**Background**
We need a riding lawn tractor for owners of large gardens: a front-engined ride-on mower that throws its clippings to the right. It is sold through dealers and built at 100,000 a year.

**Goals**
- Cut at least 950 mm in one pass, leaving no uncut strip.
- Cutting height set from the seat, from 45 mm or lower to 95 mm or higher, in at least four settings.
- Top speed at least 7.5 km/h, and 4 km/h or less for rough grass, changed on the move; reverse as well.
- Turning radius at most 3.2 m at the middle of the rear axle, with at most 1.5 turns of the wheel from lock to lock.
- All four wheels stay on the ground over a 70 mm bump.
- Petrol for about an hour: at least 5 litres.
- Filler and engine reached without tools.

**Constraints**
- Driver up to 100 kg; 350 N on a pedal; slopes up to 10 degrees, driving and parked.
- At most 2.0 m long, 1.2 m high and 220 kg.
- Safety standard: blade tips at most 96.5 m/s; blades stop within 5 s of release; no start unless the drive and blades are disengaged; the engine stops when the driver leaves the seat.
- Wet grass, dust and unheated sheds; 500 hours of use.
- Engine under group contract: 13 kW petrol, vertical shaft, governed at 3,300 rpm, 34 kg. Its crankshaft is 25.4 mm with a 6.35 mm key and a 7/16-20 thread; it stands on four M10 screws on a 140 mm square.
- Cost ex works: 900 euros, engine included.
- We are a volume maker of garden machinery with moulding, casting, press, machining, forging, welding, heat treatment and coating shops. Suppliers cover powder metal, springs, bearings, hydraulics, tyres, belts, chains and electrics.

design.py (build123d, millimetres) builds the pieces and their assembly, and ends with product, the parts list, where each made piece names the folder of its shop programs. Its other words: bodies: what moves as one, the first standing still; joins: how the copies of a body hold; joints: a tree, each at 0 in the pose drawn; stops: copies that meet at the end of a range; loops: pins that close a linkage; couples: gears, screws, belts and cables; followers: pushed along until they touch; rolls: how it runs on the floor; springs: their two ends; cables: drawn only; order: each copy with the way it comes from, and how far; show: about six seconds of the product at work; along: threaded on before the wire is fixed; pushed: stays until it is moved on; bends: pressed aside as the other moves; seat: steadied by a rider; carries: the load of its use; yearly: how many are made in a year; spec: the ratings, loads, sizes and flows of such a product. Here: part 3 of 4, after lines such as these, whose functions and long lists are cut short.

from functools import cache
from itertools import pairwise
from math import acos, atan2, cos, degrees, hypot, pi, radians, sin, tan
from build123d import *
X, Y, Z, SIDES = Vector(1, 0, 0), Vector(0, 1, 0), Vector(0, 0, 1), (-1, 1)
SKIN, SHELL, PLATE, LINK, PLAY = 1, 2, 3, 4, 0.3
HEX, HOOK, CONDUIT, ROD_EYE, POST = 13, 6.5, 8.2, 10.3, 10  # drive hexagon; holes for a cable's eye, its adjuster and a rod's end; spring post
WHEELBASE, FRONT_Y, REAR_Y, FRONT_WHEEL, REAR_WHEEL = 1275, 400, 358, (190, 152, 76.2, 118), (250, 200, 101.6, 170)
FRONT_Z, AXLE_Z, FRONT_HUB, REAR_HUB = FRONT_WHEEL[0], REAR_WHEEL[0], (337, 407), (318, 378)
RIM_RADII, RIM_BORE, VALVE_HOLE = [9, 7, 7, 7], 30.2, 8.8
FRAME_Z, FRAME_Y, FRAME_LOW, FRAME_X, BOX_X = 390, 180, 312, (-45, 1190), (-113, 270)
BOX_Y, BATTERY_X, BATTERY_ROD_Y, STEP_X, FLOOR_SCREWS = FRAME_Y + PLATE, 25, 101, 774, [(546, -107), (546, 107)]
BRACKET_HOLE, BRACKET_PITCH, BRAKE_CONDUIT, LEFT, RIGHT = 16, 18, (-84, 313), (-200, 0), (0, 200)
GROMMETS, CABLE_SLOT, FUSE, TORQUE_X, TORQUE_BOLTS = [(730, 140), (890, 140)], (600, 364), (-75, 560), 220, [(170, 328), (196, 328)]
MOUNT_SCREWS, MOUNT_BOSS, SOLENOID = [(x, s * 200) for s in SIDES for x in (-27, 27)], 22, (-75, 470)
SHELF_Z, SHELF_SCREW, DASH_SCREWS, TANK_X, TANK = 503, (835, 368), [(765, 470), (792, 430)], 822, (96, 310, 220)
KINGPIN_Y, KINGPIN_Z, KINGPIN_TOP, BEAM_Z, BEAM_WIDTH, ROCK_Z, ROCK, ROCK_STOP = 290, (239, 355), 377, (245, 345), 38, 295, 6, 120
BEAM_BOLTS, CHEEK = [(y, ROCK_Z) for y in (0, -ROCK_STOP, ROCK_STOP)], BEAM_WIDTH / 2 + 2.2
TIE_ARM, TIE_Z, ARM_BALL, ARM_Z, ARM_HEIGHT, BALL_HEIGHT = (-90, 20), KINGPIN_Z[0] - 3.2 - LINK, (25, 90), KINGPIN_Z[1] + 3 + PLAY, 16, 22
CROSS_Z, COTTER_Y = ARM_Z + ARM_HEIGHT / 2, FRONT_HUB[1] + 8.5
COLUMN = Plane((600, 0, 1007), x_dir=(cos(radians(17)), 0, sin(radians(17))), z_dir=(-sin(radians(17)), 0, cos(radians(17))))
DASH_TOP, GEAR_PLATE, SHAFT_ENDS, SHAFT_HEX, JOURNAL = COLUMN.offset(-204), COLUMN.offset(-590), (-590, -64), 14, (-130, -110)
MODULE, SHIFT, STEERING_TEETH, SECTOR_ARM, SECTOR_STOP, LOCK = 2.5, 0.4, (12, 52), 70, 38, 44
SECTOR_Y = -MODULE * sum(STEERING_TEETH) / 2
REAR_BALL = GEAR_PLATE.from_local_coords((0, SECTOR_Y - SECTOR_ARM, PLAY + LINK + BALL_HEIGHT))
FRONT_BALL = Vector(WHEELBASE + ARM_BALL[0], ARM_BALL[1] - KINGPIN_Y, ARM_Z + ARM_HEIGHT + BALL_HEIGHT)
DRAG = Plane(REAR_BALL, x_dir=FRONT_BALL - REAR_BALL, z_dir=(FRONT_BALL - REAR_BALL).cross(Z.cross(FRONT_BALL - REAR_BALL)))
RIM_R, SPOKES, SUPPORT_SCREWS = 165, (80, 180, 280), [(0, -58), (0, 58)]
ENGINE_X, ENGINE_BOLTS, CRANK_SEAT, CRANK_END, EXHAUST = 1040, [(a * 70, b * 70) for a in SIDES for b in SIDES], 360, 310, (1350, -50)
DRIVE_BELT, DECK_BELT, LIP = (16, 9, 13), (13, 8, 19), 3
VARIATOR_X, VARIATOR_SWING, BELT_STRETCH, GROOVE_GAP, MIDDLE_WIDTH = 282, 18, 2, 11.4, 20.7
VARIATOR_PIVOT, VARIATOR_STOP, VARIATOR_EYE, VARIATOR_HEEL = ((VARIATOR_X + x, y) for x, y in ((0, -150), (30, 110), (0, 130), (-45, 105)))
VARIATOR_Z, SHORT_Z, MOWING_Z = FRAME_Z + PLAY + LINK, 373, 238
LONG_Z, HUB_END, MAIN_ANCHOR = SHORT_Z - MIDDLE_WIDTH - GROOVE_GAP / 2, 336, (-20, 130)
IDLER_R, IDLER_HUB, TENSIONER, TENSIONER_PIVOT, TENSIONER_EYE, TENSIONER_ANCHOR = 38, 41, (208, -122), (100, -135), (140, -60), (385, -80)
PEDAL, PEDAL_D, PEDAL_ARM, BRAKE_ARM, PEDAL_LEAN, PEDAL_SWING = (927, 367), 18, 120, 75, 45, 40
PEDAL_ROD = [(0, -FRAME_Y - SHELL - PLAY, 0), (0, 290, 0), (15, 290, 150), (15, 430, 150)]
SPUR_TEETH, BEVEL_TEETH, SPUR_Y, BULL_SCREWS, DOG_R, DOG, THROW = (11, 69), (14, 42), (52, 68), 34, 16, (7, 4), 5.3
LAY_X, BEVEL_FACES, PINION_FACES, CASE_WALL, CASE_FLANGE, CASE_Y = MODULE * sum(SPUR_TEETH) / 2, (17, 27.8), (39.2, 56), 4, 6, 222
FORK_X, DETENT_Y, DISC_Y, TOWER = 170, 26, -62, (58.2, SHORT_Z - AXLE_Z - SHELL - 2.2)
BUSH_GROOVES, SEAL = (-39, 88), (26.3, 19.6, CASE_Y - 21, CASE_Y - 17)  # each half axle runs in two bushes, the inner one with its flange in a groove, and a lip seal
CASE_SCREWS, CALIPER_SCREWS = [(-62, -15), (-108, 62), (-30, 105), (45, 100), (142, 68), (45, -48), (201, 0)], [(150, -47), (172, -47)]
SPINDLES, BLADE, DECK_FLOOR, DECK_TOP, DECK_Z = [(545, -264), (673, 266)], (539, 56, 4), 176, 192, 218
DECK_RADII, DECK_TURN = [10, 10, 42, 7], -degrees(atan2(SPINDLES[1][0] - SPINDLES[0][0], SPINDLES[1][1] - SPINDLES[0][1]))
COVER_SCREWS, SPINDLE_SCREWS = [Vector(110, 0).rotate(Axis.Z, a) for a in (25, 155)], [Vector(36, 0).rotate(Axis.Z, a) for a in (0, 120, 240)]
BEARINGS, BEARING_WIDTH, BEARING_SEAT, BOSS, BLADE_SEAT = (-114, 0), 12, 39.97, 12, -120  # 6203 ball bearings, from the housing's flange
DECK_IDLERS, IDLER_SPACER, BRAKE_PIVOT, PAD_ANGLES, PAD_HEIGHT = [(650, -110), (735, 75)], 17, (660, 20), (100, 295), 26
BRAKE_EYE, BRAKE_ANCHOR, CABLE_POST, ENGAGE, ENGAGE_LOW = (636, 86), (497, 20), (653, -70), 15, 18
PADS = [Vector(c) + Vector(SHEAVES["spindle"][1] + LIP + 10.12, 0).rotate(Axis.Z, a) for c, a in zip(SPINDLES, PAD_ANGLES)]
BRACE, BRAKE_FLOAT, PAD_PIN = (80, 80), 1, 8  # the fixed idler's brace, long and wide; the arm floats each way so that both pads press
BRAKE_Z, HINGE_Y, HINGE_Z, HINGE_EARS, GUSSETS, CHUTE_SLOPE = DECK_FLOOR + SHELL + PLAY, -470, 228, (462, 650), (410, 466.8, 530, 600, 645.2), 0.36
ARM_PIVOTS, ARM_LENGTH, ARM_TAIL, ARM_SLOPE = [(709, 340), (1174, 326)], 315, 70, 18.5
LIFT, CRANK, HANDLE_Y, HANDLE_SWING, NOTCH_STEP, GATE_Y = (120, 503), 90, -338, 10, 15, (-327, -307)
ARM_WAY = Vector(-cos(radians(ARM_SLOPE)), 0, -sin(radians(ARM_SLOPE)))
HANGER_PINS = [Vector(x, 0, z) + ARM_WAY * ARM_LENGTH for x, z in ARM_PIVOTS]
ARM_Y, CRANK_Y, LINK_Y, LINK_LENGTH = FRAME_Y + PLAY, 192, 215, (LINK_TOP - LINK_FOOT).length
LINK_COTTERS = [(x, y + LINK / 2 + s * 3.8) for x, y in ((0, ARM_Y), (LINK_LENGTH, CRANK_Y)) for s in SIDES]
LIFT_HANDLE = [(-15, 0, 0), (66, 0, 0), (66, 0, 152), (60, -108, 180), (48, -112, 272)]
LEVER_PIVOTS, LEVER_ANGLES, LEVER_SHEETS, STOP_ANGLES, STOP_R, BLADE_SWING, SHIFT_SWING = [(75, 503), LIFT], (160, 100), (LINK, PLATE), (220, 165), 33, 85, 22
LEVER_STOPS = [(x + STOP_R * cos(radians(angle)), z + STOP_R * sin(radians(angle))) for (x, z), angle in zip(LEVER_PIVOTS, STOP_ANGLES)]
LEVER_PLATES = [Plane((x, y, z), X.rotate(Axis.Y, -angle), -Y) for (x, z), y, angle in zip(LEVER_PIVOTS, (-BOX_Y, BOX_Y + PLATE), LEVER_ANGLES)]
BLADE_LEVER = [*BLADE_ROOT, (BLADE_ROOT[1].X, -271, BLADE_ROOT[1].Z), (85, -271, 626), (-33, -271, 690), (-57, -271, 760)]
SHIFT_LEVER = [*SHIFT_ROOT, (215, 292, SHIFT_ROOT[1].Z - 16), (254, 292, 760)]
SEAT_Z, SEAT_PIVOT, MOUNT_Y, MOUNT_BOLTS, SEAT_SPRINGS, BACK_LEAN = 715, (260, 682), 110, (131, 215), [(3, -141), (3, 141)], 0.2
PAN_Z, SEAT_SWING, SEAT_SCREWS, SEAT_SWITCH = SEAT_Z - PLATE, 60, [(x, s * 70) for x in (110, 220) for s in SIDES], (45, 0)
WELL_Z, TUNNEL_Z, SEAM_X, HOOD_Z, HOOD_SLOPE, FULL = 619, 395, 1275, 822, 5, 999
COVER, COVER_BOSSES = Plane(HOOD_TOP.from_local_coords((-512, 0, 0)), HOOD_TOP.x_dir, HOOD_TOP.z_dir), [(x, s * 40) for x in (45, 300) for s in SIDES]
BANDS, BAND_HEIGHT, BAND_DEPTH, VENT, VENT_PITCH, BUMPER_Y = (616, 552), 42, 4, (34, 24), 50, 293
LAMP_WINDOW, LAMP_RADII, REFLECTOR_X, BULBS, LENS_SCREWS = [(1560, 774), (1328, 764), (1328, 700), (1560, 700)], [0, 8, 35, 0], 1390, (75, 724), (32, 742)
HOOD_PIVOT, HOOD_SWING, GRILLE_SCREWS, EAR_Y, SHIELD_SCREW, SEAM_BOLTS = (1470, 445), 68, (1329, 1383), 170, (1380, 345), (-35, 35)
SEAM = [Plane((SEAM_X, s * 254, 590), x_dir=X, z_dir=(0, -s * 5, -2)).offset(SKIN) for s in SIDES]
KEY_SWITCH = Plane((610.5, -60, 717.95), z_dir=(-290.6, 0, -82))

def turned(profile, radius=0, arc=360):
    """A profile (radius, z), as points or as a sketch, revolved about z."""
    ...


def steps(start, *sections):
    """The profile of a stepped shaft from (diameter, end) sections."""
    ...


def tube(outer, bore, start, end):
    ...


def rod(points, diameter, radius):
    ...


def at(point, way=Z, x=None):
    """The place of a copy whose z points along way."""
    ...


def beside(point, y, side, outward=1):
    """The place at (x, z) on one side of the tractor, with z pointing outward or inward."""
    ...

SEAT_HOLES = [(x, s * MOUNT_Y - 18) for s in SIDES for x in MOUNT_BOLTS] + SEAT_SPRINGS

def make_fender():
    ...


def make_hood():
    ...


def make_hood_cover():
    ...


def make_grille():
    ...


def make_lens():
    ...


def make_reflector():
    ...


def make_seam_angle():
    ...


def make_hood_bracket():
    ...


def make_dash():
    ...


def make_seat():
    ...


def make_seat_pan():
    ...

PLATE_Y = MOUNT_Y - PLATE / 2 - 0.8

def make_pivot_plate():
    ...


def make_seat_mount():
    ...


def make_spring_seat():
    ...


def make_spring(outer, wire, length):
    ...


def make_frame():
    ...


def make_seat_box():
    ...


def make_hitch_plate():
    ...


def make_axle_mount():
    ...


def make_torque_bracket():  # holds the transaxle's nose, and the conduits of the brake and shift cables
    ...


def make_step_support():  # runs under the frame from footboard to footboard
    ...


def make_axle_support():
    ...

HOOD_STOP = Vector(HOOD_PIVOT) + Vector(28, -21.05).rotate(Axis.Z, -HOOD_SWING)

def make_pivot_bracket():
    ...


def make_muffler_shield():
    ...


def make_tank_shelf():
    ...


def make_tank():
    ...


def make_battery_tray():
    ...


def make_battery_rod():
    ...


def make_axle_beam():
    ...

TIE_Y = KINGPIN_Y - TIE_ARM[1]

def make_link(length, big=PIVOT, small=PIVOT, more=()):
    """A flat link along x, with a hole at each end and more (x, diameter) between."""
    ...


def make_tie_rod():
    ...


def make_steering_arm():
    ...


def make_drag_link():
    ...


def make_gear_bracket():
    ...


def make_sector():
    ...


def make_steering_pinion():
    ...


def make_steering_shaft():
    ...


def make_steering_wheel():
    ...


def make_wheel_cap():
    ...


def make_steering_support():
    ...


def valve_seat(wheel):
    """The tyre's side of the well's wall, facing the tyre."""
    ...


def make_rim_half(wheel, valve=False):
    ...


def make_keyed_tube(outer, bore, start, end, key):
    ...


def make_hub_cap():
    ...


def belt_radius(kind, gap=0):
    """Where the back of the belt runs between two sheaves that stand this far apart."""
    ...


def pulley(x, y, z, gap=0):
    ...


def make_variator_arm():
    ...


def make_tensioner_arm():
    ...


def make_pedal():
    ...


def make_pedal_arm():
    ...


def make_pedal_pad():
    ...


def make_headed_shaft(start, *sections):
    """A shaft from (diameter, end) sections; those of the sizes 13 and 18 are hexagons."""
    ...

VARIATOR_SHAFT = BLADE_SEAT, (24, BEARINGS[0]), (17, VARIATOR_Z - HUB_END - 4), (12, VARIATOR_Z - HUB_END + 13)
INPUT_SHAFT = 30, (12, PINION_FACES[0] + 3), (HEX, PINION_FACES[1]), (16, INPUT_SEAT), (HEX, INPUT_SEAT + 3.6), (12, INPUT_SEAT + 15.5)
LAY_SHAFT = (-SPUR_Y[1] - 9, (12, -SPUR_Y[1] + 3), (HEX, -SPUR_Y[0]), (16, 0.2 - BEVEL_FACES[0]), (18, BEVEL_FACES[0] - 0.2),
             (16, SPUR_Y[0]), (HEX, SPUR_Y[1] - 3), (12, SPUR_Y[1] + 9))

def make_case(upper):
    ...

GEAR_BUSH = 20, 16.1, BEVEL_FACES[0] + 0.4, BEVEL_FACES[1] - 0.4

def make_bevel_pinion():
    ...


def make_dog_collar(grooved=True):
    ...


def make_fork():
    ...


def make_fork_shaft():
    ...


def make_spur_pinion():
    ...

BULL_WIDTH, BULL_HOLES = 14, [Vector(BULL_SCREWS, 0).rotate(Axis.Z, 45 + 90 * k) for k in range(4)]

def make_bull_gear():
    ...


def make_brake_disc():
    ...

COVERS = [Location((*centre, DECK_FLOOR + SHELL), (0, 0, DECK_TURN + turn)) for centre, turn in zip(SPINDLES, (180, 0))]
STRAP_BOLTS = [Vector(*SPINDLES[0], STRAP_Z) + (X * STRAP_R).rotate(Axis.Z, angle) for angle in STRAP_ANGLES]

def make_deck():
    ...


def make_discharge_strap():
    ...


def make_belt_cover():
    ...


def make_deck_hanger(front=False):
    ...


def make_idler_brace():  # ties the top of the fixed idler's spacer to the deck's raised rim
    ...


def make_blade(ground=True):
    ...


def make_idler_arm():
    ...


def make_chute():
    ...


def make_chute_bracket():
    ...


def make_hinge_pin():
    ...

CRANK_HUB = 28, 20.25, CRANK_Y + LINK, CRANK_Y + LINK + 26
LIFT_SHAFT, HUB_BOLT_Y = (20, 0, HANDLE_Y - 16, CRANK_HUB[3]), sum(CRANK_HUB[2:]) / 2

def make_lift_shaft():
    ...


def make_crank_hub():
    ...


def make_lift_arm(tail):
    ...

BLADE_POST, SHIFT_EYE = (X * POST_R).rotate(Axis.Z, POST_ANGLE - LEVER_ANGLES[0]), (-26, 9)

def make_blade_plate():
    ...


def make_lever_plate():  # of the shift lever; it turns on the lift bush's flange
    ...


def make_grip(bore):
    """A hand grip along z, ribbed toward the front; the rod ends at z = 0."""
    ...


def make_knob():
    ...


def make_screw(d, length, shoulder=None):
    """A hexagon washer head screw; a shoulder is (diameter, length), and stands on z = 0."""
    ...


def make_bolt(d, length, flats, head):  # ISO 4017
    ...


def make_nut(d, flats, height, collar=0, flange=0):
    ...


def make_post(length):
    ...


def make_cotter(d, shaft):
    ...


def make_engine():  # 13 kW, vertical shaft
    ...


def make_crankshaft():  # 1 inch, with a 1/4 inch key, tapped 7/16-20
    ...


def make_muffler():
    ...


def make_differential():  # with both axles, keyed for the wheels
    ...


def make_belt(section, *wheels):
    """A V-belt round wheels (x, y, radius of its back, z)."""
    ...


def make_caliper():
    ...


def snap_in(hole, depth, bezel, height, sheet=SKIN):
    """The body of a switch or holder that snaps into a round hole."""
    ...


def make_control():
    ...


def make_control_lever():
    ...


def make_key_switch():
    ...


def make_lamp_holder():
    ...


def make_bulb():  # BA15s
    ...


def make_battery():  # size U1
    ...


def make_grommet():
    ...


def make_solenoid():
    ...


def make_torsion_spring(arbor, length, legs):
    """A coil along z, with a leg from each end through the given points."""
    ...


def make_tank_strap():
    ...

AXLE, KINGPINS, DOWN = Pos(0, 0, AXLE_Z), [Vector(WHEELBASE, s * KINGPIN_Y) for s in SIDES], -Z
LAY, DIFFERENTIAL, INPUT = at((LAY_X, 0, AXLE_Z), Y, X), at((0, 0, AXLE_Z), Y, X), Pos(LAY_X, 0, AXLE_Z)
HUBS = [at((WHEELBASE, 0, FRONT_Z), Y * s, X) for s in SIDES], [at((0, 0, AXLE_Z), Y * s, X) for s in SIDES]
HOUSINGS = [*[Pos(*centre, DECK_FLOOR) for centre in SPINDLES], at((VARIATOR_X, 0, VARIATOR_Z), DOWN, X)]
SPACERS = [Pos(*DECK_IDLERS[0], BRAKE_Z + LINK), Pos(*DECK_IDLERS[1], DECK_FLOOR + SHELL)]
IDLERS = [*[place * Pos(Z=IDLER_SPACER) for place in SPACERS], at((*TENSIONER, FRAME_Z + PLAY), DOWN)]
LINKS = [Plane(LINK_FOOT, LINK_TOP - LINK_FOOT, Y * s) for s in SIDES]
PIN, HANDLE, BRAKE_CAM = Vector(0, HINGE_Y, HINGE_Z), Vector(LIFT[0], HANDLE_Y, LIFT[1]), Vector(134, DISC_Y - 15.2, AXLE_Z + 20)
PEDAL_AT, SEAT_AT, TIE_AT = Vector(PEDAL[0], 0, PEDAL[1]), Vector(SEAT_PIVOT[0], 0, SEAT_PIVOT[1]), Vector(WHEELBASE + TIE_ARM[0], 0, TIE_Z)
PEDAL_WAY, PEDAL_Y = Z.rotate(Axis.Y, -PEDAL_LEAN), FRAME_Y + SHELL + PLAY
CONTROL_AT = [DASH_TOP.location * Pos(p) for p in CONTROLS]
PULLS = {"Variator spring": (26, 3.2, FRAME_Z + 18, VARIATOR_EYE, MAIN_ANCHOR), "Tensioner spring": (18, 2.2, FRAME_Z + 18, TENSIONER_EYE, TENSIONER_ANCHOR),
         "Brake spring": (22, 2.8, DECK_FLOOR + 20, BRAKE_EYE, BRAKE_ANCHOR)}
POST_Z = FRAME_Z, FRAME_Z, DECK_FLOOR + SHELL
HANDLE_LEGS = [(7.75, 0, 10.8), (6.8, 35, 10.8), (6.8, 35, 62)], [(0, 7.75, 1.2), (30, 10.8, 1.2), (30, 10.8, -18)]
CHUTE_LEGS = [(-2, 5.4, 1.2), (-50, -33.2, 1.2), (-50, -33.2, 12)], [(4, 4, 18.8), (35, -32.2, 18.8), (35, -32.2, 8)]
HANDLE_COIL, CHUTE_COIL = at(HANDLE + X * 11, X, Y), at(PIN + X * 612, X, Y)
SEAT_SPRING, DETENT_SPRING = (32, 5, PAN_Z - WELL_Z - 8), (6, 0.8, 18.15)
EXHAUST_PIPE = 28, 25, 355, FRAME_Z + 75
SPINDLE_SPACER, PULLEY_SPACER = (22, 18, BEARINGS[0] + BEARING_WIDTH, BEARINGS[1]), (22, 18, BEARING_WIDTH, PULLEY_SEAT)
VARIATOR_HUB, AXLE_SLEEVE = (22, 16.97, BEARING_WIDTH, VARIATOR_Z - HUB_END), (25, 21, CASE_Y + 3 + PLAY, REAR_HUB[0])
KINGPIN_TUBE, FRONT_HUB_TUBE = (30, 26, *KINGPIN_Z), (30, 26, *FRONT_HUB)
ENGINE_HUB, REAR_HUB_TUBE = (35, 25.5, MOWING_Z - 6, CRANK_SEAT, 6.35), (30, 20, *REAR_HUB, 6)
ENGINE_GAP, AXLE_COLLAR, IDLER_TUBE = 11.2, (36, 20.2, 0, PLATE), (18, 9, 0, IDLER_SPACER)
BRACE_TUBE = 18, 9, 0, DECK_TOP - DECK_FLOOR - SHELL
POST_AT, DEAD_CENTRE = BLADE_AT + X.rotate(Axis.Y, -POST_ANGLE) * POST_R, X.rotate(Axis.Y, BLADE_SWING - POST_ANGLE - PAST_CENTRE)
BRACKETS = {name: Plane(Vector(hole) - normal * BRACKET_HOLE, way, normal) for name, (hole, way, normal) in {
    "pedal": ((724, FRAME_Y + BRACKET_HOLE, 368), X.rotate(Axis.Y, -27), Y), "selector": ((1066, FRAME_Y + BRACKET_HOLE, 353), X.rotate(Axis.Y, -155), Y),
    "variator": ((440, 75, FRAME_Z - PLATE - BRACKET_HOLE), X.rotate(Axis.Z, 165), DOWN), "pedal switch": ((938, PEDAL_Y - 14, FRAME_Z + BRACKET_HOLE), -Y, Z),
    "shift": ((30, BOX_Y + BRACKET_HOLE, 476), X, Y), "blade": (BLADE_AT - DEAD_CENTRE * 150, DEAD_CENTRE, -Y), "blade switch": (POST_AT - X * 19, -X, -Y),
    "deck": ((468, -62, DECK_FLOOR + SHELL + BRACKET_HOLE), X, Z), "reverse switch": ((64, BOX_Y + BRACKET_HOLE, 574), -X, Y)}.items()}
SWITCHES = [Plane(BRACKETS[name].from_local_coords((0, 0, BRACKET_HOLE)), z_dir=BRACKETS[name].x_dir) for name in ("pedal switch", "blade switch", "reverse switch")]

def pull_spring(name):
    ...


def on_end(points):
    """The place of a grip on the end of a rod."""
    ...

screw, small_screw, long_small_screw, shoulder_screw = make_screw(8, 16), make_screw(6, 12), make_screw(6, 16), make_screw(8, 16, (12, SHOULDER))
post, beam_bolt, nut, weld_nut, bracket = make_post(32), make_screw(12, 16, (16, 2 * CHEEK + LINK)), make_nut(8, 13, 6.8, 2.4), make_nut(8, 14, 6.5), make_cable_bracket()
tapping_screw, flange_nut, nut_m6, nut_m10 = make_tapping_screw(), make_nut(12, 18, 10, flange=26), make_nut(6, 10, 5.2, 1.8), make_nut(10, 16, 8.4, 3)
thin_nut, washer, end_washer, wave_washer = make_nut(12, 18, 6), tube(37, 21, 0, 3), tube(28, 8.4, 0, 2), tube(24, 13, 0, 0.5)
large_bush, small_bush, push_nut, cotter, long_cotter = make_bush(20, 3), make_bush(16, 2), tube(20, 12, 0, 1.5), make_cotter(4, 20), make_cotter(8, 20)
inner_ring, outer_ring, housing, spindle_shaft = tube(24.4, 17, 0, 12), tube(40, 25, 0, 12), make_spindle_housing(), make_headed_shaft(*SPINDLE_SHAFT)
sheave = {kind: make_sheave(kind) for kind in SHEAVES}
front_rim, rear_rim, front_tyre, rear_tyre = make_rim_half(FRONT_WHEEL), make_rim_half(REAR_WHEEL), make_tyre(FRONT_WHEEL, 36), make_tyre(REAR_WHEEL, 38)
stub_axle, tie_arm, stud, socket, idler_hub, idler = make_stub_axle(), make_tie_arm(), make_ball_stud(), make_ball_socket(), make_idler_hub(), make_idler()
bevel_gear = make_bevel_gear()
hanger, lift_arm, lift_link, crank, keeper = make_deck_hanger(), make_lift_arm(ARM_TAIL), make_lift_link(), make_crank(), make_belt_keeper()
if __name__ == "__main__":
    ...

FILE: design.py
    blade, belt_cover, seam_angle, hood_bracket, seat_mount = make_blade(), make_belt_cover(), make_seam_angle(), make_hood_bracket(), make_seat_mount()
    control, control_lever, holder, bulb, axle_mount = make_control(), make_control_lever(), make_lamp_holder(), make_bulb(), make_axle_mount()
    both, hung = [Rot(Z=180), Rot()], ((0, -1), (0, 1), (1, 1))
    inner_halves = [[hub * Pos(Z=y) * Rot(X=180) for hub in hubs] for hubs, y in zip(HUBS, (FRONT_Y, REAR_Y))]

    inner = lambda side, y: side * y - LINK * (side < 0)  # where a link that stands y from the centre begins

    seams = [plane.location * Rot(Z=turn) for plane in SEAM for turn in (180, 0)]
    seam_bolts = [plane.from_local_coords((0, y, 17)) for plane in SEAM for y in SEAM_BOLTS]
    lamps = [at((REFLECTOR_X, s * BULBS[0], BULBS[1]), X) for s in SIDES]
    engine_r, mowing_r = belt_radius("engine", ENGINE_GAP), belt_radius("mowing")
    engaged = (Vector(DECK_IDLERS[0]) - BRAKE_PIVOT).rotate(Axis.Z, 1 - ENGAGE) + BRAKE_PIVOT  # the belt is slack until the idler swings here
    assembly = Compound(children=[
        make_frame(),  # Frame-1
        make_seat_box(),  # Seat box-1
        make_hitch_plate(),  # Hitch plate-1
        *[turn * axle_mount for turn in both],  # Axle mount
        Pos(STEP_X, 0) * make_step_support(),  # Step support-1
        *[plane.location * bracket for plane in BRACKETS.values()],  # Cable bracket
        *[at((ENGINE_X - 35, s * 42, FRAME_Z - PLATE), Z, (20, s * 46, 0)) * keeper for s in SIDES],  # Belt keeper
        *[at((*p, FRAME_Z - PLATE), DOWN) * weld_nut for p in FLOOR_SCREWS],  # Floor nut
        *[beside(SHELF_SCREW, FRAME_Y - PLATE, s, -1) * weld_nut for s in SIDES],  # Shelf nut
        *[at((*p, WELL_Z - SKIN - PLATE), DOWN) * weld_nut for p in SEAT_HOLES],  # Well nut
        make_axle_support(),  # Axle support-1
        make_pivot_bracket(),  # Pivot bracket-1
        GEAR_PLATE.location * make_gear_bracket(),  # Gear bracket-1

        Pos(WHEELBASE, 0) * make_axle_beam(),  # Axle beam-1
        *[Pos(p) * tube(*KINGPIN_TUBE) for p in KINGPINS],  # Kingpin tube
        *[at(p + Z * z, Z * s) * large_bush for p in KINGPINS for s, z in zip(SIDES, KINGPIN_Z)],  # Kingpin bush
        *[at((WHEELBASE + s * BEAM_WIDTH / 2, 0, ROCK_Z), X * s) * small_bush for s in SIDES],  # Beam bush
        *[at((WHEELBASE - CHEEK, *p), X) * beam_bolt for p in BEAM_BOLTS],  # Beam bolt
        *[at((WHEELBASE - CHEEK - PLATE, *p), -X) * flange_nut for p in BEAM_BOLTS],  # Beam nut
        *[Pos(p) * turn * stub_axle for p, turn in zip(KINGPINS, both)],  # Stub axle
        *[at(p + Z * TIE_Z, Z, (TIE_ARM[0], -s * TIE_ARM[1], 0)) * tie_arm for s, p in zip(SIDES, KINGPINS)],  # Tie arm
        *[hub * Pos(Z=FRONT_HUB[0] - 6.2) * tube(*AXLE_COLLAR) for hub in HUBS[0]],  # Axle collar
        Pos(TIE_AT) * make_tie_rod(),  # Tie rod-1
        *[Pos(TIE_AT + (0, s * TIE_Y, z)) * push_nut for z in (-1.7, LINK + 0.2) for s in SIDES],  # Tie clip
        Pos(KINGPINS[0] + Z * ARM_Z) * make_steering_arm(),  # Steering arm-1
        at(KINGPINS[0] + (17, 0, CROSS_Z), X) * make_bolt(8, 45, 13, 5.3),  # Arm bolt-1
        at(KINGPINS[0] + (-17, 0, CROSS_Z), -X) * nut,  # Arm nut-1
        Pos(KINGPINS[1] + Z * (ARM_Z + 0.5)) * washer,  # Kingpin washer-1
        at(KINGPINS[1] + Z * CROSS_Z, X, Z) * long_cotter,  # Kingpin cotter-1
        *[at(ball - way * BALL_HEIGHT, way) * stud for ball, way in ((REAR_BALL, COLUMN.z_dir), (FRONT_BALL, Z))],  # Ball stud
        *[at(ball - way * (BALL_HEIGHT + t), -way) * nut_m10 for ball, way, t in ((REAR_BALL, COLUMN.z_dir, LINK), (FRONT_BALL, Z, ARM_HEIGHT))],  # Stud nut
        *[at(ball, DRAG.z_dir, DRAG.x_dir * -s) * socket for s, ball in zip(SIDES, (REAR_BALL, FRONT_BALL))],  # Ball socket
        at(REAR_BALL + DRAG.x_dir * 20, DRAG.x_dir) * make_drag_link(),  # Drag link-1
        *[at(ball - DRAG.x_dir * s * 38, DRAG.x_dir * -s) * make_nut(10, 16, 5) for s, ball in zip(SIDES, (REAR_BALL, FRONT_BALL))],  # Jam nut
        GEAR_PLATE.location * Pos(0, SECTOR_Y, PLAY) * make_sector(),  # Sector-1
        *[GEAR_PLATE.location * Pos(0, SECTOR_Y + y) * shoulder_screw for y in (0, SECTOR_STOP)],  # Sector screw
        *[GEAR_PLATE.location * at((0, SECTOR_Y + y, -LINK), DOWN) * nut for y in (0, SECTOR_STOP)],  # Sector nut
        GEAR_PLATE.location * make_steering_pinion(),  # Steering pinion-1
        COLUMN.location * make_steering_shaft(),  # Steering shaft-1
        COLUMN.location * make_steering_wheel(),  # Steering wheel-1
        GEAR_PLATE.location * at((0, 0, -LINK - PLAY), DOWN) * end_washer,  # Pinion washer-1
        *[place * make_screw(8, 20) for place in (GEAR_PLATE.location * at((0, 0, -LINK - PLAY - 2), DOWN), COLUMN.location * Pos(Z=SHAFT_ENDS[1] + 4))],  # Steering screw
        COLUMN.location * make_wheel_cap(),  # Wheel cap-1

        *[hub * Pos(Z=FRONT_Y) * front_rim for hub in HUBS[0]],  # Front rim half
        *[place * make_rim_half(FRONT_WHEEL, True) for place in inner_halves[0]],  # Front valve half
        *[place * valve_seat(size).location * snap_in(VALVE_HOLE, 26, 14, 5, SHELL + 0.3) for places, size in zip(inner_halves, (FRONT_WHEEL, REAR_WHEEL)) for place in places],  # Valve
        *[hub * tube(*FRONT_HUB_TUBE) for hub in HUBS[0]],  # Front hub
        *[hub * Pos(Z=FRONT_Y) * front_tyre for hub in HUBS[0]],  # Front tyre
        *[hub * at((0, 0, z), Z * s) * large_bush for hub in HUBS[0] for s, z in zip(SIDES, FRONT_HUB)],  # Wheel bush
        *[hub * Pos(Z=FRONT_HUB[1] + 3.3) * washer for hub in HUBS[0]],  # Wheel washer
        *[hub * at((0, 0, COTTER_Y), X, Z) * cotter for hub in HUBS[0]],  # Wheel cotter
        *[hub * Pos(Z=FRONT_HUB[1] + 3.3) * make_hub_cap() for hub in HUBS[0]],  # Hub cap
        *[hub * Pos(Z=REAR_Y) * rear_rim for hub in HUBS[1]],  # Rear rim half
        *[place * make_rim_half(REAR_WHEEL, True) for place in inner_halves[1]],  # Rear valve half
        *[hub * make_keyed_tube(*REAR_HUB_TUBE) for hub in HUBS[1]],  # Rear hub
        *[hub * Pos(Z=REAR_Y) * rear_tyre for hub in HUBS[1]],  # Rear tyre
        *[hub * Pos(9.4, 0, sum(REAR_HUB) / 2) * Box(6, 6, 50) for hub in HUBS[1]],  # Axle key
        *[hub * tube(*AXLE_SLEEVE) for hub in HUBS[1]],  # Axle sleeve
        *[hub * Pos(Z=REAR_HUB[1]) * end_washer for hub in HUBS[1]],  # Axle washer
        *[hub * Pos(Z=REAR_HUB[1] + 2) * screw for hub in HUBS[1]],  # Axle screw

        AXLE * make_case(False),  # Lower case-1
        AXLE * make_case(True),  # Upper case-1
        *[at((*p, AXLE_Z - CASE_FLANGE), DOWN) * small_screw for p in CASE_SCREWS[:-1]],  # Case screw
        make_torque_bracket(),  # Torque bracket-1
        at((*CASE_SCREWS[-1], AXLE_Z - CASE_FLANGE - LINK), DOWN) * long_small_screw,  # Nose screw-1
        *[beside(p, FRAME_Y, s) * make_screw(8, 20) for s in SIDES for p in TORQUE_BOLTS],  # Torque screw
        *[beside(p, FRAME_Y - PLATE - LINK, s, -1) * nut for s in SIDES for p in TORQUE_BOLTS],  # Torque nut
        *[at((*p, AXLE_Z - MOUNT_BOSS), DOWN) * make_screw(8, 60) for p in MOUNT_SCREWS],  # Mount bolt
        *[Pos(*p, AXLE_Z + MOUNT_BOSS + LINK) * nut for p in MOUNT_SCREWS],  # Mount nut
        DIFFERENTIAL * make_differential(),  # Differential-1
        DIFFERENTIAL * make_bull_gear(),  # Bull gear-1
        *[DIFFERENTIAL * Pos(p + Z * (SPUR_Y[0] + BULL_WIDTH)) * make_screw(8, 25) for p in BULL_HOLES],  # Gear screw
        *[place * large_bush for place in [hub * Pos(Z=CASE_Y) for hub in HUBS[1]] + [hub * at((0, 0, abs(y) + 1.5), DOWN) for hub, y in zip(HUBS[1], BUSH_GROOVES)]],  # Axle bush
        *[hub * tube(*SEAL) for hub in HUBS[1]],  # Axle seal
        LAY * make_headed_shaft(*LAY_SHAFT),  # Drive shaft-1
        *[at((LAY_X, 0, AXLE_Z), Y * s, X) * bevel_gear for s in SIDES],  # Bevel gear
        *[at((LAY_X, 0, AXLE_Z), Y * s, X) * tube(*GEAR_BUSH) for s in SIDES],  # Gear bush
        LAY * Pos(Z=-THROW) * make_dog_collar(),  # Dog collar-1
        *[at((LAY_X, s * (BEVEL_FACES[1] + 2.2), AXLE_Z), Y * -s) * small_bush for s in SIDES],  # Shaft bush
        LAY * make_spur_pinion(),  # Spur pinion-1
        LAY * make_brake_disc(),  # Brake disc-1
        *[at((LAY_X, s * SPUR_Y[1], AXLE_Z), Y * s) * thin_nut for s in SIDES],  # Shaft nut
        LAY * Pos(Z=-THROW) * make_fork(),  # Fork-1
        at((FORK_X, -THROW, AXLE_Z), Y, X) * make_fork_shaft(),  # Fork shaft-1
        Pos(FORK_X, DETENT_Y, AXLE_Z - 7.8) * Solid.make_sphere(3),  # Detent ball-1
        Pos(FORK_X, DETENT_Y, AXLE_Z - 28) * make_spring(*DETENT_SPRING),  # Detent spring-1
        INPUT * make_headed_shaft(*INPUT_SHAFT),  # Input shaft-1
        INPUT * make_bevel_pinion(),  # Bevel pinion-1
        INPUT * at((0, 0, PINION_FACES[0]), DOWN) * thin_nut,  # Pinion nut-1
        *[INPUT * at((0, 0, z), Z * s) * small_bush for s, z in zip(SIDES, TOWER)],  # Input bush
        *[place * sheave["input"] for place in pulley(LAY_X, 0, SHORT_Z)],  # Input sheave
        Pos(LAY_X, 0, SHORT_Z + SHELL) * flange_nut,  # Input nut-1
        AXLE * make_caliper(),  # Caliper-1
        at(BRAKE_CAM, -Y, Z) * make_link(BRAKE_ARM, 10.2, HOOK),  # Caliper lever-1
        *[Pos(*p, AXLE_Z + CASE_FLANGE + 4) * small_screw for p in CALIPER_SCREWS],  # Caliper screw

        Pos(ENGINE_X, 0, FRAME_Z) * make_engine(),  # Engine-1
        Pos(ENGINE_X, 0) * make_crankshaft(),  # Crankshaft-1
        *[at((ENGINE_X + x, y, FRAME_Z - PLATE), DOWN) * make_bolt(10, 25, 16, 6.4) for x, y in ENGINE_BOLTS],  # Engine bolt
        Pos(ENGINE_X, 0) * make_keyed_tube(*ENGINE_HUB),  # Engine hub-1
        *[place * sheave["engine"] for place in pulley(ENGINE_X, 0, LONG_Z, ENGINE_GAP)],  # Engine sheave
        *[place * sheave["mowing"] for place in pulley(ENGINE_X, 0, MOWING_Z)],  # Mowing sheave
        at((ENGINE_X, 0, ENGINE_HUB[2]), DOWN) * make_screw(11.1, 102, (35, 3)),  # Crank screw-1
        Pos(EXHAUST) * tube(*EXHAUST_PIPE),  # Exhaust pipe-1
        make_muffler(),  # Muffler-1
        make_muffler_shield(),  # Muffler shield-1
        *[beside(SHIELD_SCREW, EAR_Y, s) * screw for s in SIDES],  # Shield screw

        *[place * housing for place in HOUSINGS],  # Spindle housing
        *[place * Pos(Z=z) * outer_ring for place in HOUSINGS for z in BEARINGS],  # Outer ring
        *[place * Pos(Z=z) * inner_ring for place in HOUSINGS for z in BEARINGS],  # Inner ring
        *[place * tube(*SPINDLE_SPACER) for place in HOUSINGS],  # Bearing spacer
        *[place * Pos(p + Z * t) * screw for place, t in zip(HOUSINGS, (SHELL, SHELL, LINK)) for p in SPINDLE_SCREWS],  # Spindle screw
        Pos(Z=FRAME_Z + PLAY) * make_variator_arm(),  # Variator arm-1
        *[Pos(*p, FRAME_Z) * shoulder_screw for p in (VARIATOR_PIVOT, TENSIONER_PIVOT)],  # Arm screw
        *[at((*p, FRAME_Z - PLATE), DOWN) * nut for p in (VARIATOR_PIVOT, TENSIONER_PIVOT)],  # Pivot nut
        at((*VARIATOR_STOP, FRAME_Z + PLAY), DOWN) * shoulder_screw,  # Stop screw-1
        Pos(*VARIATOR_STOP, VARIATOR_Z) * nut,  # Stop nut-1
        HOUSINGS[2] * make_headed_shaft(*VARIATOR_SHAFT),  # Variator shaft-1
        HOUSINGS[2] * tube(*VARIATOR_HUB),  # Variator hub-1
        *[at((VARIATOR_X, 0, z), way) * sheave["variator"] for z, way in ((SHORT_Z, Z), (LONG_Z - GROOVE_GAP / 2, DOWN))],  # Variator sheave

        *[at((VARIATOR_X, 0, z), way) * sheave["middle"] for z, way in ((SHORT_Z - 0.08, DOWN), (SHORT_Z - MIDDLE_WIDTH, Z))],  # Middle sheave
        Pos(VARIATOR_X, 0, SHORT_Z - MIDDLE_WIDTH / 2) * tube(26, 22.15, -10, 10),  # Sheave bush-1
        HOUSINGS[2] * Pos(Z=VARIATOR_HUB[3]) * flange_nut,  # Variator nut-1
        Pos(Z=FRAME_Z + PLAY) * make_tensioner_arm(),  # Tensioner arm-1
        *[place * idler_hub for place in IDLERS],  # Idler hub
        *[place * idler for place in IDLERS],  # Idler
        SPACERS[0] * tube(*IDLER_TUBE),  # Idler spacer-1
        SPACERS[1] * tube(*BRACE_TUBE),  # Brace spacer-1
        Pos(*DECK_IDLERS[1], DECK_TOP) * Rot(Z=DECK_TURN) * make_idler_brace(),  # Idler brace-1
        SPACERS[0] * tube(8, 0, 0, 70),  # Idler stud-1
        IDLERS[2] * tube(8, 0, 0, 55),  # Tensioner stud-1
        *[place * Pos(Z=IDLER_HUB) * nut for place in IDLERS[::2]],  # Idler nut
        IDLERS[1] * Pos(Z=IDLER_HUB) * make_screw(8, 75),  # Fixed idler bolt-1
        *[Pos(*p, z + PLAY + LINK) * post for (*_, p, _), z in zip(PULLS.values(), POST_Z)],  # Spring post
        *[Pos(*p, z) * post for (*_, p), z in zip(PULLS.values(), POST_Z)],  # Anchor post
        Pos(*CABLE_POST, BRAKE_Z + LINK) * make_post(16),  # Cable post-1
        *[at((*p, DECK_FLOOR), DOWN) * nut for p in (BRAKE_PIVOT, DECK_IDLERS[1])],  # Deck nut
        pull_spring("Variator spring"),  # Variator spring-1
        pull_spring("Tensioner spring"),  # Tensioner spring-1
        make_belt(DRIVE_BELT, (ENGINE_X, 0, engine_r, LONG_Z), (VARIATOR_X, 0, belt_radius("variator", GROOVE_GAP), LONG_Z)),  # Long belt-1
        make_belt(DRIVE_BELT, (VARIATOR_X, 0, belt_radius("variator"), SHORT_Z), (LAY_X, 0, belt_radius("input"), SHORT_Z), (*TENSIONER, IDLER_R + DRIVE_BELT[1], SHORT_Z)),  # Short belt-1
        Pos(PEDAL_AT) * make_pedal(),  # Pedal-1
        at(PEDAL_AT + Y * PEDAL_Y, Y, PEDAL_WAY) * make_pedal_arm(),  # Pedal arm-1
        at(PEDAL_AT + PEDAL_ROD[-1], -Y) * make_pedal_pad(),  # Pedal pad-1
        beside(PEDAL, PEDAL_Y, -1) * end_washer,  # Pedal washer-1
        beside(PEDAL, PEDAL_Y + 2, -1) * screw,  # Pedal screw-1

        make_deck(),  # Deck shell-1
        make_discharge_strap(),  # Discharge strap-1
        *[Pos(p + Z * SHELL) * make_bolt(6, 16, 10, 4) for p in STRAP_BOLTS],  # Strap bolt
        *[at(p - Z * PLATE, DOWN) * nut_m6 for p in STRAP_BOLTS],  # Strap nut
        *[Pos(HANGER_PINS[0].X, s * FRAME_Y, DECK_TOP) * turn * hanger for s, turn in zip(SIDES, both[::-1])],  # Deck hanger
        Pos(HANGER_PINS[1].X, FRAME_Y, DECK_TOP) * make_deck_hanger(front=True),  # Front hanger-1
        *[place * spindle_shaft for place in HOUSINGS[:2]],  # Spindle shaft
        *[place * tube(*PULLEY_SPACER) for place in HOUSINGS[:2]],  # Pulley spacer
        *[place * sheave["spindle"] for centre in SPINDLES for place in pulley(*centre, DECK_Z)],  # Spindle sheave
        *[Pos(*centre, DECK_Z + SHELL) * flange_nut for centre in SPINDLES],  # Pulley nut
        *[place * Pos(Z=BLADE_SEAT - BLADE[2]) * blade for place in HOUSINGS[:2]],  # Blade
        *[place * at((0, 0, BLADE_SEAT - BLADE[2]), DOWN) * flange_nut for place in HOUSINGS[:2]],  # Blade nut
        Pos(Z=BRAKE_Z) * make_idler_arm(),  # Idler arm-1
        Pos(*BRAKE_PIVOT, DECK_FLOOR + SHELL) * shoulder_screw,  # Idler arm screw-1
        *[Pos(p + Z * (BRAKE_Z + LINK)) * tube(20, PAD_PIN + 0.2, 0, PAD_HEIGHT) for p in PADS],  # Brake pad
        *[Pos(p + Z * (BRAKE_Z + LINK)) * tube(PAD_PIN, 0, 0, PAD_HEIGHT - 1) for p in PADS],  # Pad pin
        pull_spring("Brake spring"),  # Brake spring-1
        make_belt(DECK_BELT, (ENGINE_X, 0, mowing_r, MOWING_Z), (*DECK_IDLERS[1], -IDLER_R, DECK_Z), *[(*p, mowing_r, DECK_Z) for p in SPINDLES[::-1]], (engaged.X, engaged.Y, -IDLER_R, DECK_Z)),  # Deck belt-1
        *[place * belt_cover for place in COVERS],  # Belt cover
        *[place * Pos(p + Z * SKIN) * small_screw for place in COVERS for p in COVER_SCREWS],  # Belt cover screw
        make_chute_bracket(),  # Chute bracket-1
        make_chute(),  # Chute-1
        at(PIN + X * HINGE_EARS[1], X) * make_hinge_pin(),  # Hinge pin-1
        at(PIN + X * HINGE_EARS[0], -X) * tube(15, 8, 0, 1.5),  # Hinge clip-1
        CHUTE_COIL * make_torsion_spring(8, 20, CHUTE_LEGS),  # Chute spring-1

        beside(LIFT, 0, 1) * make_lift_shaft(),  # Lift shaft-1
        *[beside(LIFT, BOX_Y, s) * large_bush for s in SIDES],  # Lift bush
        *[beside(LIFT, BOX_Y + 3.3, s) * tube(37, 21, 0, 5.5) for s in SIDES],  # Lift washer
        *[beside(LIFT, CRANK_Y, s) * crank for s in SIDES],  # Crank
        beside(LIFT, 0, 1) * make_crank_hub(),  # Crank hub-1
        at((LIFT[0] + CRANK_HUB[0] / 2, HUB_BOLT_Y, LIFT[1]), X) * make_bolt(8, 40, 13, 5.3),  # Crank bolt-1
        at((LIFT[0] - CRANK_HUB[0] / 2, HUB_BOLT_Y, LIFT[1]), -X) * nut,  # Crank nut-1
        *[plane.location * lift_link for plane in LINKS],  # Lift link
        *[plane.location * at((x, 0, z), Y, Z) * make_cotter(2.5, 10) for plane in LINKS for x, z in LINK_COTTERS],  # Link cotter
        *[at((ARM_PIVOTS[0][0], inner(s, ARM_Y), ARM_PIVOTS[0][1]), Y, ARM_WAY) * lift_arm for s in SIDES],  # Lift arm
        at((ARM_PIVOTS[1][0], ARM_Y, ARM_PIVOTS[1][1]), Y, ARM_WAY) * make_lift_arm(0),  # Front arm-1
        *[beside(ARM_PIVOTS[k], FRAME_Y, s) * shoulder_screw for k, s in hung],  # Lift pivot
        *[beside(ARM_PIVOTS[k], FRAME_Y - PLATE, s, -1) * nut for k, s in hung],  # Lift nut
        *[beside(HANGER_PINS[k], FRAME_Y, s) * shoulder_screw for k, s in hung],  # Hanger screw
        *[beside(HANGER_PINS[k], FRAME_Y - LINK, s, -1) * nut for k, s in hung],  # Hanger nut
        Pos(HANDLE) * rod(LIFT_HANDLE, 12, 17.5),  # Lift handle-1
        HANDLE_COIL * make_torsion_spring(12, 12, HANDLE_LEGS),  # Handle spring-1
        at(HANDLE - X * 10.2, -X) * push_nut,  # Handle clip-1
        Pos(HANDLE) * on_end(LIFT_HANDLE) * Rot(Z=-45) * make_grip(12),  # Lift grip-1
        LEVER_PLATES[0].location * make_blade_plate(),  # Blade plate-1
        LEVER_PLATES[0].location * Pos(BLADE_POST + Z * LINK) * post,  # Lever post-1
        LEVER_PLATES[1].location * make_lever_plate(),  # Lever plate-1
        *[beside(p, BOX_Y + t + 0.05, s) * wave_washer for p, t, s in zip(LEVER_STOPS, LEVER_SHEETS, SIDES)],  # Wave washer
        *[beside(p, BOX_Y, -1) * shoulder_screw for p in (LEVER_PIVOTS[0], LEVER_STOPS[0])],  # Blade lever screw
        beside(LEVER_STOPS[1], BOX_Y, 1) * make_screw(8, 16, (12, PLATE + 0.6)),  # Lever screw-1
        *[beside(p, FRAME_Y, s, -1) * nut for p, s in zip((LEVER_PIVOTS[0], *LEVER_STOPS), (-1, *SIDES))],  # Lever nut
        *[plane.location * turned(steps(-12, (8, 0), (14, 20))) for plane in SWITCHES],  # Interlock switch
        *[plane.location * at((0, 0, -PLATE), DOWN) * make_nut(8, 13, 4) for plane in SWITCHES],  # Switch nut
        rod(BLADE_LEVER, 10, 15),  # Blade lever-1
        on_end(BLADE_LEVER) * make_grip(10),  # Blade grip-1
        rod(SHIFT_LEVER, 10, 15),  # Shift lever-1
        on_end(SHIFT_LEVER) * make_knob(),  # Shift knob-1

        make_fender(),  # Fender-1
        *[Pos(*p, FRAME_Z + SKIN) * screw for p in FLOOR_SCREWS],  # Floor screw
        *[Pos(0, s * MOUNT_Y, WELL_Z) * seat_mount for s in SIDES],  # Seat mount
        *[Pos(*p, WELL_Z) * make_spring_seat() for p in SEAT_SPRINGS],  # Spring seat
        *[Pos(*p, WELL_Z + PLATE) * screw for p in SEAT_HOLES],  # Well screw
        *[Pos(*p, WELL_Z + 8) * make_spring(*SEAT_SPRING) for p in SEAT_SPRINGS],  # Seat spring
        make_pivot_plate(),  # Pivot plate-1
        *[beside(SEAT_PIVOT, PLATE_Y, s) * shoulder_screw for s in SIDES],  # Seat pivot
        *[beside(SEAT_PIVOT, PLATE_Y - PLATE, s, -1) * nut for s in SIDES],  # Seat nut
        make_seat_pan(),  # Seat pan-1
        make_seat(),  # Seat-1
        *[at((*p, PAN_Z - PLATE), DOWN) * screw for p in SEAT_SCREWS],  # Seat screw
        *[Pos(*p, SEAT_Z) * weld_nut for p in SEAT_SCREWS],  # Pan nut
        at((*SEAT_SWITCH, PAN_Z), DOWN) * snap_in(28, 30.8, 36, 8, PLATE),  # Seat switch-1
        Pos(BATTERY_X, 0, FRAME_Z) * make_battery_tray(),  # Battery tray-1
        Pos(BATTERY_X, 0, FRAME_Z + SHELL) * make_battery(),  # Battery-1
        Pos(BATTERY_X, 0, FRAME_Z + SHELL) * make_battery_rod(),  # Battery rod-1
        *[at((BATTERY_X, s * BATTERY_ROD_Y, FRAME_Z - PLATE), DOWN) * nut_m6 for s in SIDES],  # Battery nut
        beside(SOLENOID, FRAME_Y, 1, -1) * make_solenoid(),  # Solenoid-1
        *[beside((SOLENOID[0], SOLENOID[1] + s * 30), BOX_Y, 1) * long_small_screw for s in SIDES],  # Solenoid screw
        *[beside((SOLENOID[0], SOLENOID[1] + s * 30), FRAME_Y - 3, 1, -1) * nut_m6 for s in SIDES],  # Solenoid nut
        beside(FUSE, BOX_Y, 1) * snap_in(16, 36, 20, 10, PLATE),  # Fuse holder-1
        *[Pos(*p, FRAME_Z) * make_grommet() for p in GROMMETS],  # Grommet

        make_tank_shelf(),  # Tank shelf-1
        *[beside(SHELF_SCREW, FRAME_Y + SHELL, s) * screw for s in SIDES],  # Shelf screw
        Pos(TANK_X, 0, SHELF_Z) * make_tank(),  # Tank-1
        *[Pos(TANK_X, s * 60, SHELF_Z) * make_tank_strap() for s in SIDES],  # Tank strap
        Pos(TANK_X, 0, SHELF_Z + TANK[2]) * turned([(32.4, 7), (37, 7), (37, 30), (0, 30), (0, 26), (33.2, 26), (33.2, 10.6), (32.4, 9.6)], [0, 0, 4, 0, 0, 0, 0, 0]),  # Fuel cap-1
        Pos(TANK_X, 0, SHELF_Z + TANK[2]) * tube(66, 54, 23.5, 26),  # Cap gasket-1
        Pos(TANK_X, -100, SHELF_Z) * turned([(4, -3), (10, -3), (10, 0), (7, 0), (7, 2.8), (8, 2.8), (7, 5), (4, 5)]),  # Tank bush-1
        Pos(TANK_X, -100, SHELF_Z) * turned([(2.5, -22), (4, -22), (4, -5), (8, -5), (8, -3), (4.6, -3), (4.6, 5), (5.2, 5), (4, 9), (2.5, 9)]),  # Fuel outlet-1
        make_dash(),  # Dash-1
        *[beside(p, FRAME_Y + SHELL + SKIN, s) * small_screw for p in DASH_SCREWS for s in SIDES],  # Dash screw
        DASH_TOP.location * make_steering_support(),  # Steering support-1
        *[DASH_TOP.location * at((*p, -SKIN), DOWN) * tapping_screw for p in SUPPORT_SCREWS],  # Support screw
        *[place * control for place in CONTROL_AT],  # Control
        *[place * control_lever for place in CONTROL_AT],  # Control lever
        KEY_SWITCH.location * make_key_switch(),  # Key switch-1

        make_hood(),  # Hood-1

        COVER.location * make_hood_cover(),  # Hood cover-1
        *[COVER.location * at((*p, -SKIN), DOWN) * tapping_screw for p in COVER_BOSSES],  # Hood cover screw
        make_grille(),  # Grille-1
        *[place * seam_angle for place in seams],  # Seam angle
        *[at(p - X * SHELL, -X) * make_bolt(6, 16, 10, 4) for p in seam_bolts],  # Seam bolt
        *[at(p + X * SHELL, X) * nut_m6 for p in seam_bolts],  # Seam nut
        make_reflector(),  # Reflector-1
        *[place * holder for place in lamps],  # Lamp holder
        *[place * bulb for place in lamps],  # Bulb
        make_lens(),  # Lens-1
        *[at((REFLECTOR_X - SKIN, s * LENS_SCREWS[0], LENS_SCREWS[1]), -X) * tapping_screw for s in SIDES],  # Lens screw
        *[Pos(Z=HOOD_PIVOT[1]) * flip * hood_bracket for flip in (Rot(X=180), Rot())],  # Hood bracket
        *[beside(p, EAR_Y, s) * shoulder_screw for p in (HOOD_PIVOT, tuple(HOOD_STOP)[:2]) for s in SIDES],  # Hood screw
        *[beside(p, EAR_Y - LINK, s, -1) * nut for p in (HOOD_PIVOT, tuple(HOOD_STOP)[:2]) for s in SIDES],  # Hood nut
        *[beside((x, HOOD_PIVOT[1]), BUMPER_Y, s) * long_small_screw for x in GRILLE_SCREWS for s in SIDES],  # Grille screw
        *[beside((x, HOOD_PIVOT[1]), BUMPER_Y - SKIN - PLATE, s, -1) * nut_m6 for x in GRILLE_SCREWS for s in SIDES],  # Grille nut
    ])


def made(material, finish, names):
    return {name: {"folder": name.lower().replace(" ", "_"), "material": material, "finish": finish} for name in names.split(", ")}


def bought(what, names, finish="zinc steel", **more):
    return {name: {"bought": what, "finish": finish, **more} for name in names.split(", ")}


def standard(what, names):
    return {name: {"bought": what} for name in names.split(", ")}


def thread(d, pitch, start, end, male=True):
    return [{"male": male, "d": d, "pitch": pitch, "from": [0, 0, start], "to": [0, 0, end]}]


def screws(what, names, d, pitch, length):
    return bought(what, names, threads=thread(d, pitch, 0, -length))


def tapped(d, pitch, places, way):
    return [{"male": False, "d": d, "pitch": pitch, "from": Vector(p), "to": Vector(p) + way} for p in places]


def copies(text):
    """'Frame, Blade 2, Idler 1-3' stands for Frame-1, Blade-2, Idler-1, Idler-2, Idler-3."""
    names = []
    for item in text.split(", "):
        name, _, numbers = item.rpartition(" ") if item[-1].isdigit() else (item, "", "1")
        first, _, last = numbers.partition("-")
        names += [f"{name}-{k}" for k in range(int(first), int(last or first) + 1)]
    return names


def joined(how, *pairs):
    """'A: B, C' joins A to B and to C."""
    return [[*copies(first), other, how] for first, others in (pair.split(": ") for pair in pairs) for other in copies(others)]


def put(text, way=None, travel=0, **more):
    return {"put": copies(text), **({"from": way, "travel": travel} if way else {}), **more}


def group(name, way, travel, *work, **more):
    return {"group": name, "steps": list(work)}, {**put(name, way, travel, **more), "put": ["@" + name]}


def joint(name, on, point, axis, limits=None, kind="hinge", **more):
    return {"name": name, "type": kind, "on": on, "moves": name, "at": point, "axis": axis, **({"range": limits} if limits else {}), **more}


def couple(follows, drive, between, **how):
    return {"follows": follows, "drive": drive, "between": copies(between), **how}


def cable(d, finish, *points):
    return {"d": d, "finish": finish, "through": [list(point) for point in points]}


def spindle(k, shaft):
    """A housing takes its bearings, then its shaft."""
    way, low, high = Z * (1 if k < 3 else -1), 2 * k - 1, 2 * k
    return [put(f"Spindle housing {k}"), put(f"Outer ring {low}, Inner ring {low}", -way, 20), put(f"Bearing spacer {k}", way, 125),
            put(f"Outer ring {high}, Inner ring {high}", way, 20), put(shaft, -way, 190)]


def wheel(end, k):
    """The rim is welded to its hub and takes the tyre."""
    way, size = Y * SIDES[k - 1], (FRONT_WHEEL, REAR_WHEEL)[end == "Rear"]
    into = valve_seat(size).z_dir
    return [put(f"{end} hub {k}"), put(f"{end} valve half {k}", -way, 70), put(f"{end} rim half {k}", way, 30),
            put(f"Valve {k + 2 * (end == 'Rear')}", X * into.X - way * into.Z, 30), put(f"{end} tyre {k}", way, 200)]


def harness(side):
    """A wire's way along the inside of the frame and through the grommet to the key switch."""
    x, y = GROMMETS[0][0], GROMMETS[0][1] + side
    return [("frame", (-58, y, 372), X), ("frame", (x - 30, y, 368), X), ("frame", (x, y, FRAME_Z), Z), ("frame", (x - 10, side - 60, 560), Z),
            ("frame", KEY_SWITCH.from_local_coords((side, 0, -30)), KEY_SWITCH.z_dir)]


def from_key(x, y):
    return "frame", KEY_SWITCH.from_local_coords((x, y, -30)), -KEY_SWITCH.z_dir


def at_switch(k, side, way, pole=0):
    """A terminal of an interlock switch: pole 0 makes when steel is near, pole 1 breaks."""
    return "frame", SWITCHES[k].from_local_coords((side, 4 * pole, 20)), SWITCHES[k].z_dir * way


def to_lamp(side):
    return [("frame", xz(HOOD_PIVOT, -120 - 10 * side), Y * side), ("hood", (1345, -120, 640 + 4 * side), Z), ("hood", (REFLECTOR_X - 22, -BULBS[0] - 4, BULBS[1] + 4 * side), X)]


def at_bracket(name, way, hole=0):
    """Where a conduit ends; way is 1 if the cable leaves the conduit there."""
    plane = BRACKETS[name]
    return "deck" if name == "deck" else "frame", plane.from_local_coords((-PLATE / 2, hole * BRACKET_PITCH, BRACKET_HOLE)), plane.x_dir * way


def bowden(start, *conduit, end):
    """A wire from one lever (body, point) to another, and its conduit; the threaded adjusters that hold the conduit's ends are left out."""
    first, last = (Vector(conduit[0][1]) - start[1]).normalized(), (Vector(end[1]) - conduit[-1][1]).normalized()
    return cable(2.5, ZINC, (*start, first), *conduit, (*end, last)), cable(7, SHEATH, *conduit)


RED, BLACK, ZINC, SHEATH, UP = "#b3261e paint", "black paint", "zinc steel", "black plastic", COLUMN.z_dir
CLUTCH_EYE, BRAKE_PULL = (("pedal", PEDAL_AT + PEDAL_WAY * r + Y * (PEDAL_Y + LINK + 1.3)) for r in (PEDAL_ARM, BRAKE_ARM))
TO_BLADE = (Vector(at_bracket("blade", -1)[1]) - POST_AT).normalized()
CABLE_HOOK = Vector(CABLE_POST[0] - POST / 2, CABLE_POST[1], BRAKE_Z + LINK + 11)
TO_DECK = (Vector(at_bracket("deck", 1)[1]) - CABLE_HOOK).normalized()
WHEELS = [(end, k) for end in ("Front", "Rear") for k in (1, 2)]
PAIRS, xz = list(enumerate((-Y, Y), 1)), lambda p, y=0: Vector(p[0], y, p[1])
product = {
    "name": "Riding lawn tractor",
    "yearly": 100000,
    "pieces": {
        **made("steel DC01", RED, "Fender, Hood, Grille, Seam angle"),
        **made("steel DC01", BLACK, "Dash, Deck shell, Belt cover, Tank shelf, Muffler shield, Battery tray"),
        **made("steel DC01", "light grey paint", "Front rim half, Rear rim half, Front valve half, Rear valve half, Reflector"),
        **made("steel DC01", ZINC, "Engine sheave, Mowing sheave, Variator sheave, Middle sheave, Input sheave, Spindle sheave"),
        **made("mild steel S235", BLACK, "Frame, Seat box, Axle mount, Torque bracket, Cable bracket, Axle support, Pivot bracket, Gear bracket, Axle beam, Kingpin tube, "
               "Deck hanger, Front hanger, Idler brace, Discharge strap, Chute bracket, Seat mount, Pivot plate, Hood bracket, Exhaust pipe"),
        **made("mild steel S235", "light grey paint", "Front hub, Rear hub"),
        **made("mild steel S235", ZINC, "Tie arm, Axle collar, Drag link, Steering shaft, Axle sleeve, Engine hub, Variator hub, Bearing spacer, Pulley spacer, Idler spacer, Brace spacer, "
               "Variator arm, Tensioner arm, Idler arm, Pedal arm, Crank, Crank hub, Lift link, Lift arm, Front arm, Blade plate, Lever plate, Battery rod"),
        **made("mild steel S235", "steel", "Fork, Fork shaft"), **made("steel C45", "blackened steel", "Sector"),
        **made("structural steel S355", ZINC, "Stub axle, Tie rod, Pedal, Lift shaft, Lift handle, Blade lever, Shift lever"),
        **made("structural steel S355", BLACK, "Hitch plate, Step support, Seat pan, Belt keeper"),
        **made("bolt steel 23MnB4", "steel", "Spindle shaft, Variator shaft, Input shaft, Drive shaft"),
        **made("cold-heading steel C10C", ZINC, "Hinge pin"),
        **made("alloy steel 42CrMo4", BLACK, "Blade"),
        **made("sintered steel", "blackened steel", "Steering arm"), **made("sintered steel", "steel", "Steering pinion, Bevel pinion, Bevel gear, Dog collar, Spur pinion, Bull gear, Brake disc"),
        **made("spring steel", "blackened steel", "Seat spring"), **made("spring steel", "steel", "Variator spring, Tensioner spring, Brake spring, Detent spring"),
        **made("aluminium A380", "aluminium", "Lower case, Upper case, Spindle housing"),
        **made("PP", "black plastic", "Hood cover, Chute, Steering support, Spring seat"),
        **made("PP-GF30", "black plastic", "Steering wheel"), **made("TPE", "black plastic", "Wheel cap, Hub cap"),
        **made("rubber EPDM", "black rubber", "Lift grip, Blade grip, Shift knob, Pedal pad"),
        **made("PC", "clear", "Lens"), **made("foam", "#3a3a3c plastic", "Seat"), **made("HDPE", "white plastic", "Tank"),
        **screws("serrated hexagon flange screw M8x16", "Shield screw, Spindle screw, Floor screw, Well screw, Shelf screw, Seat screw", 8, 1.25, 16),
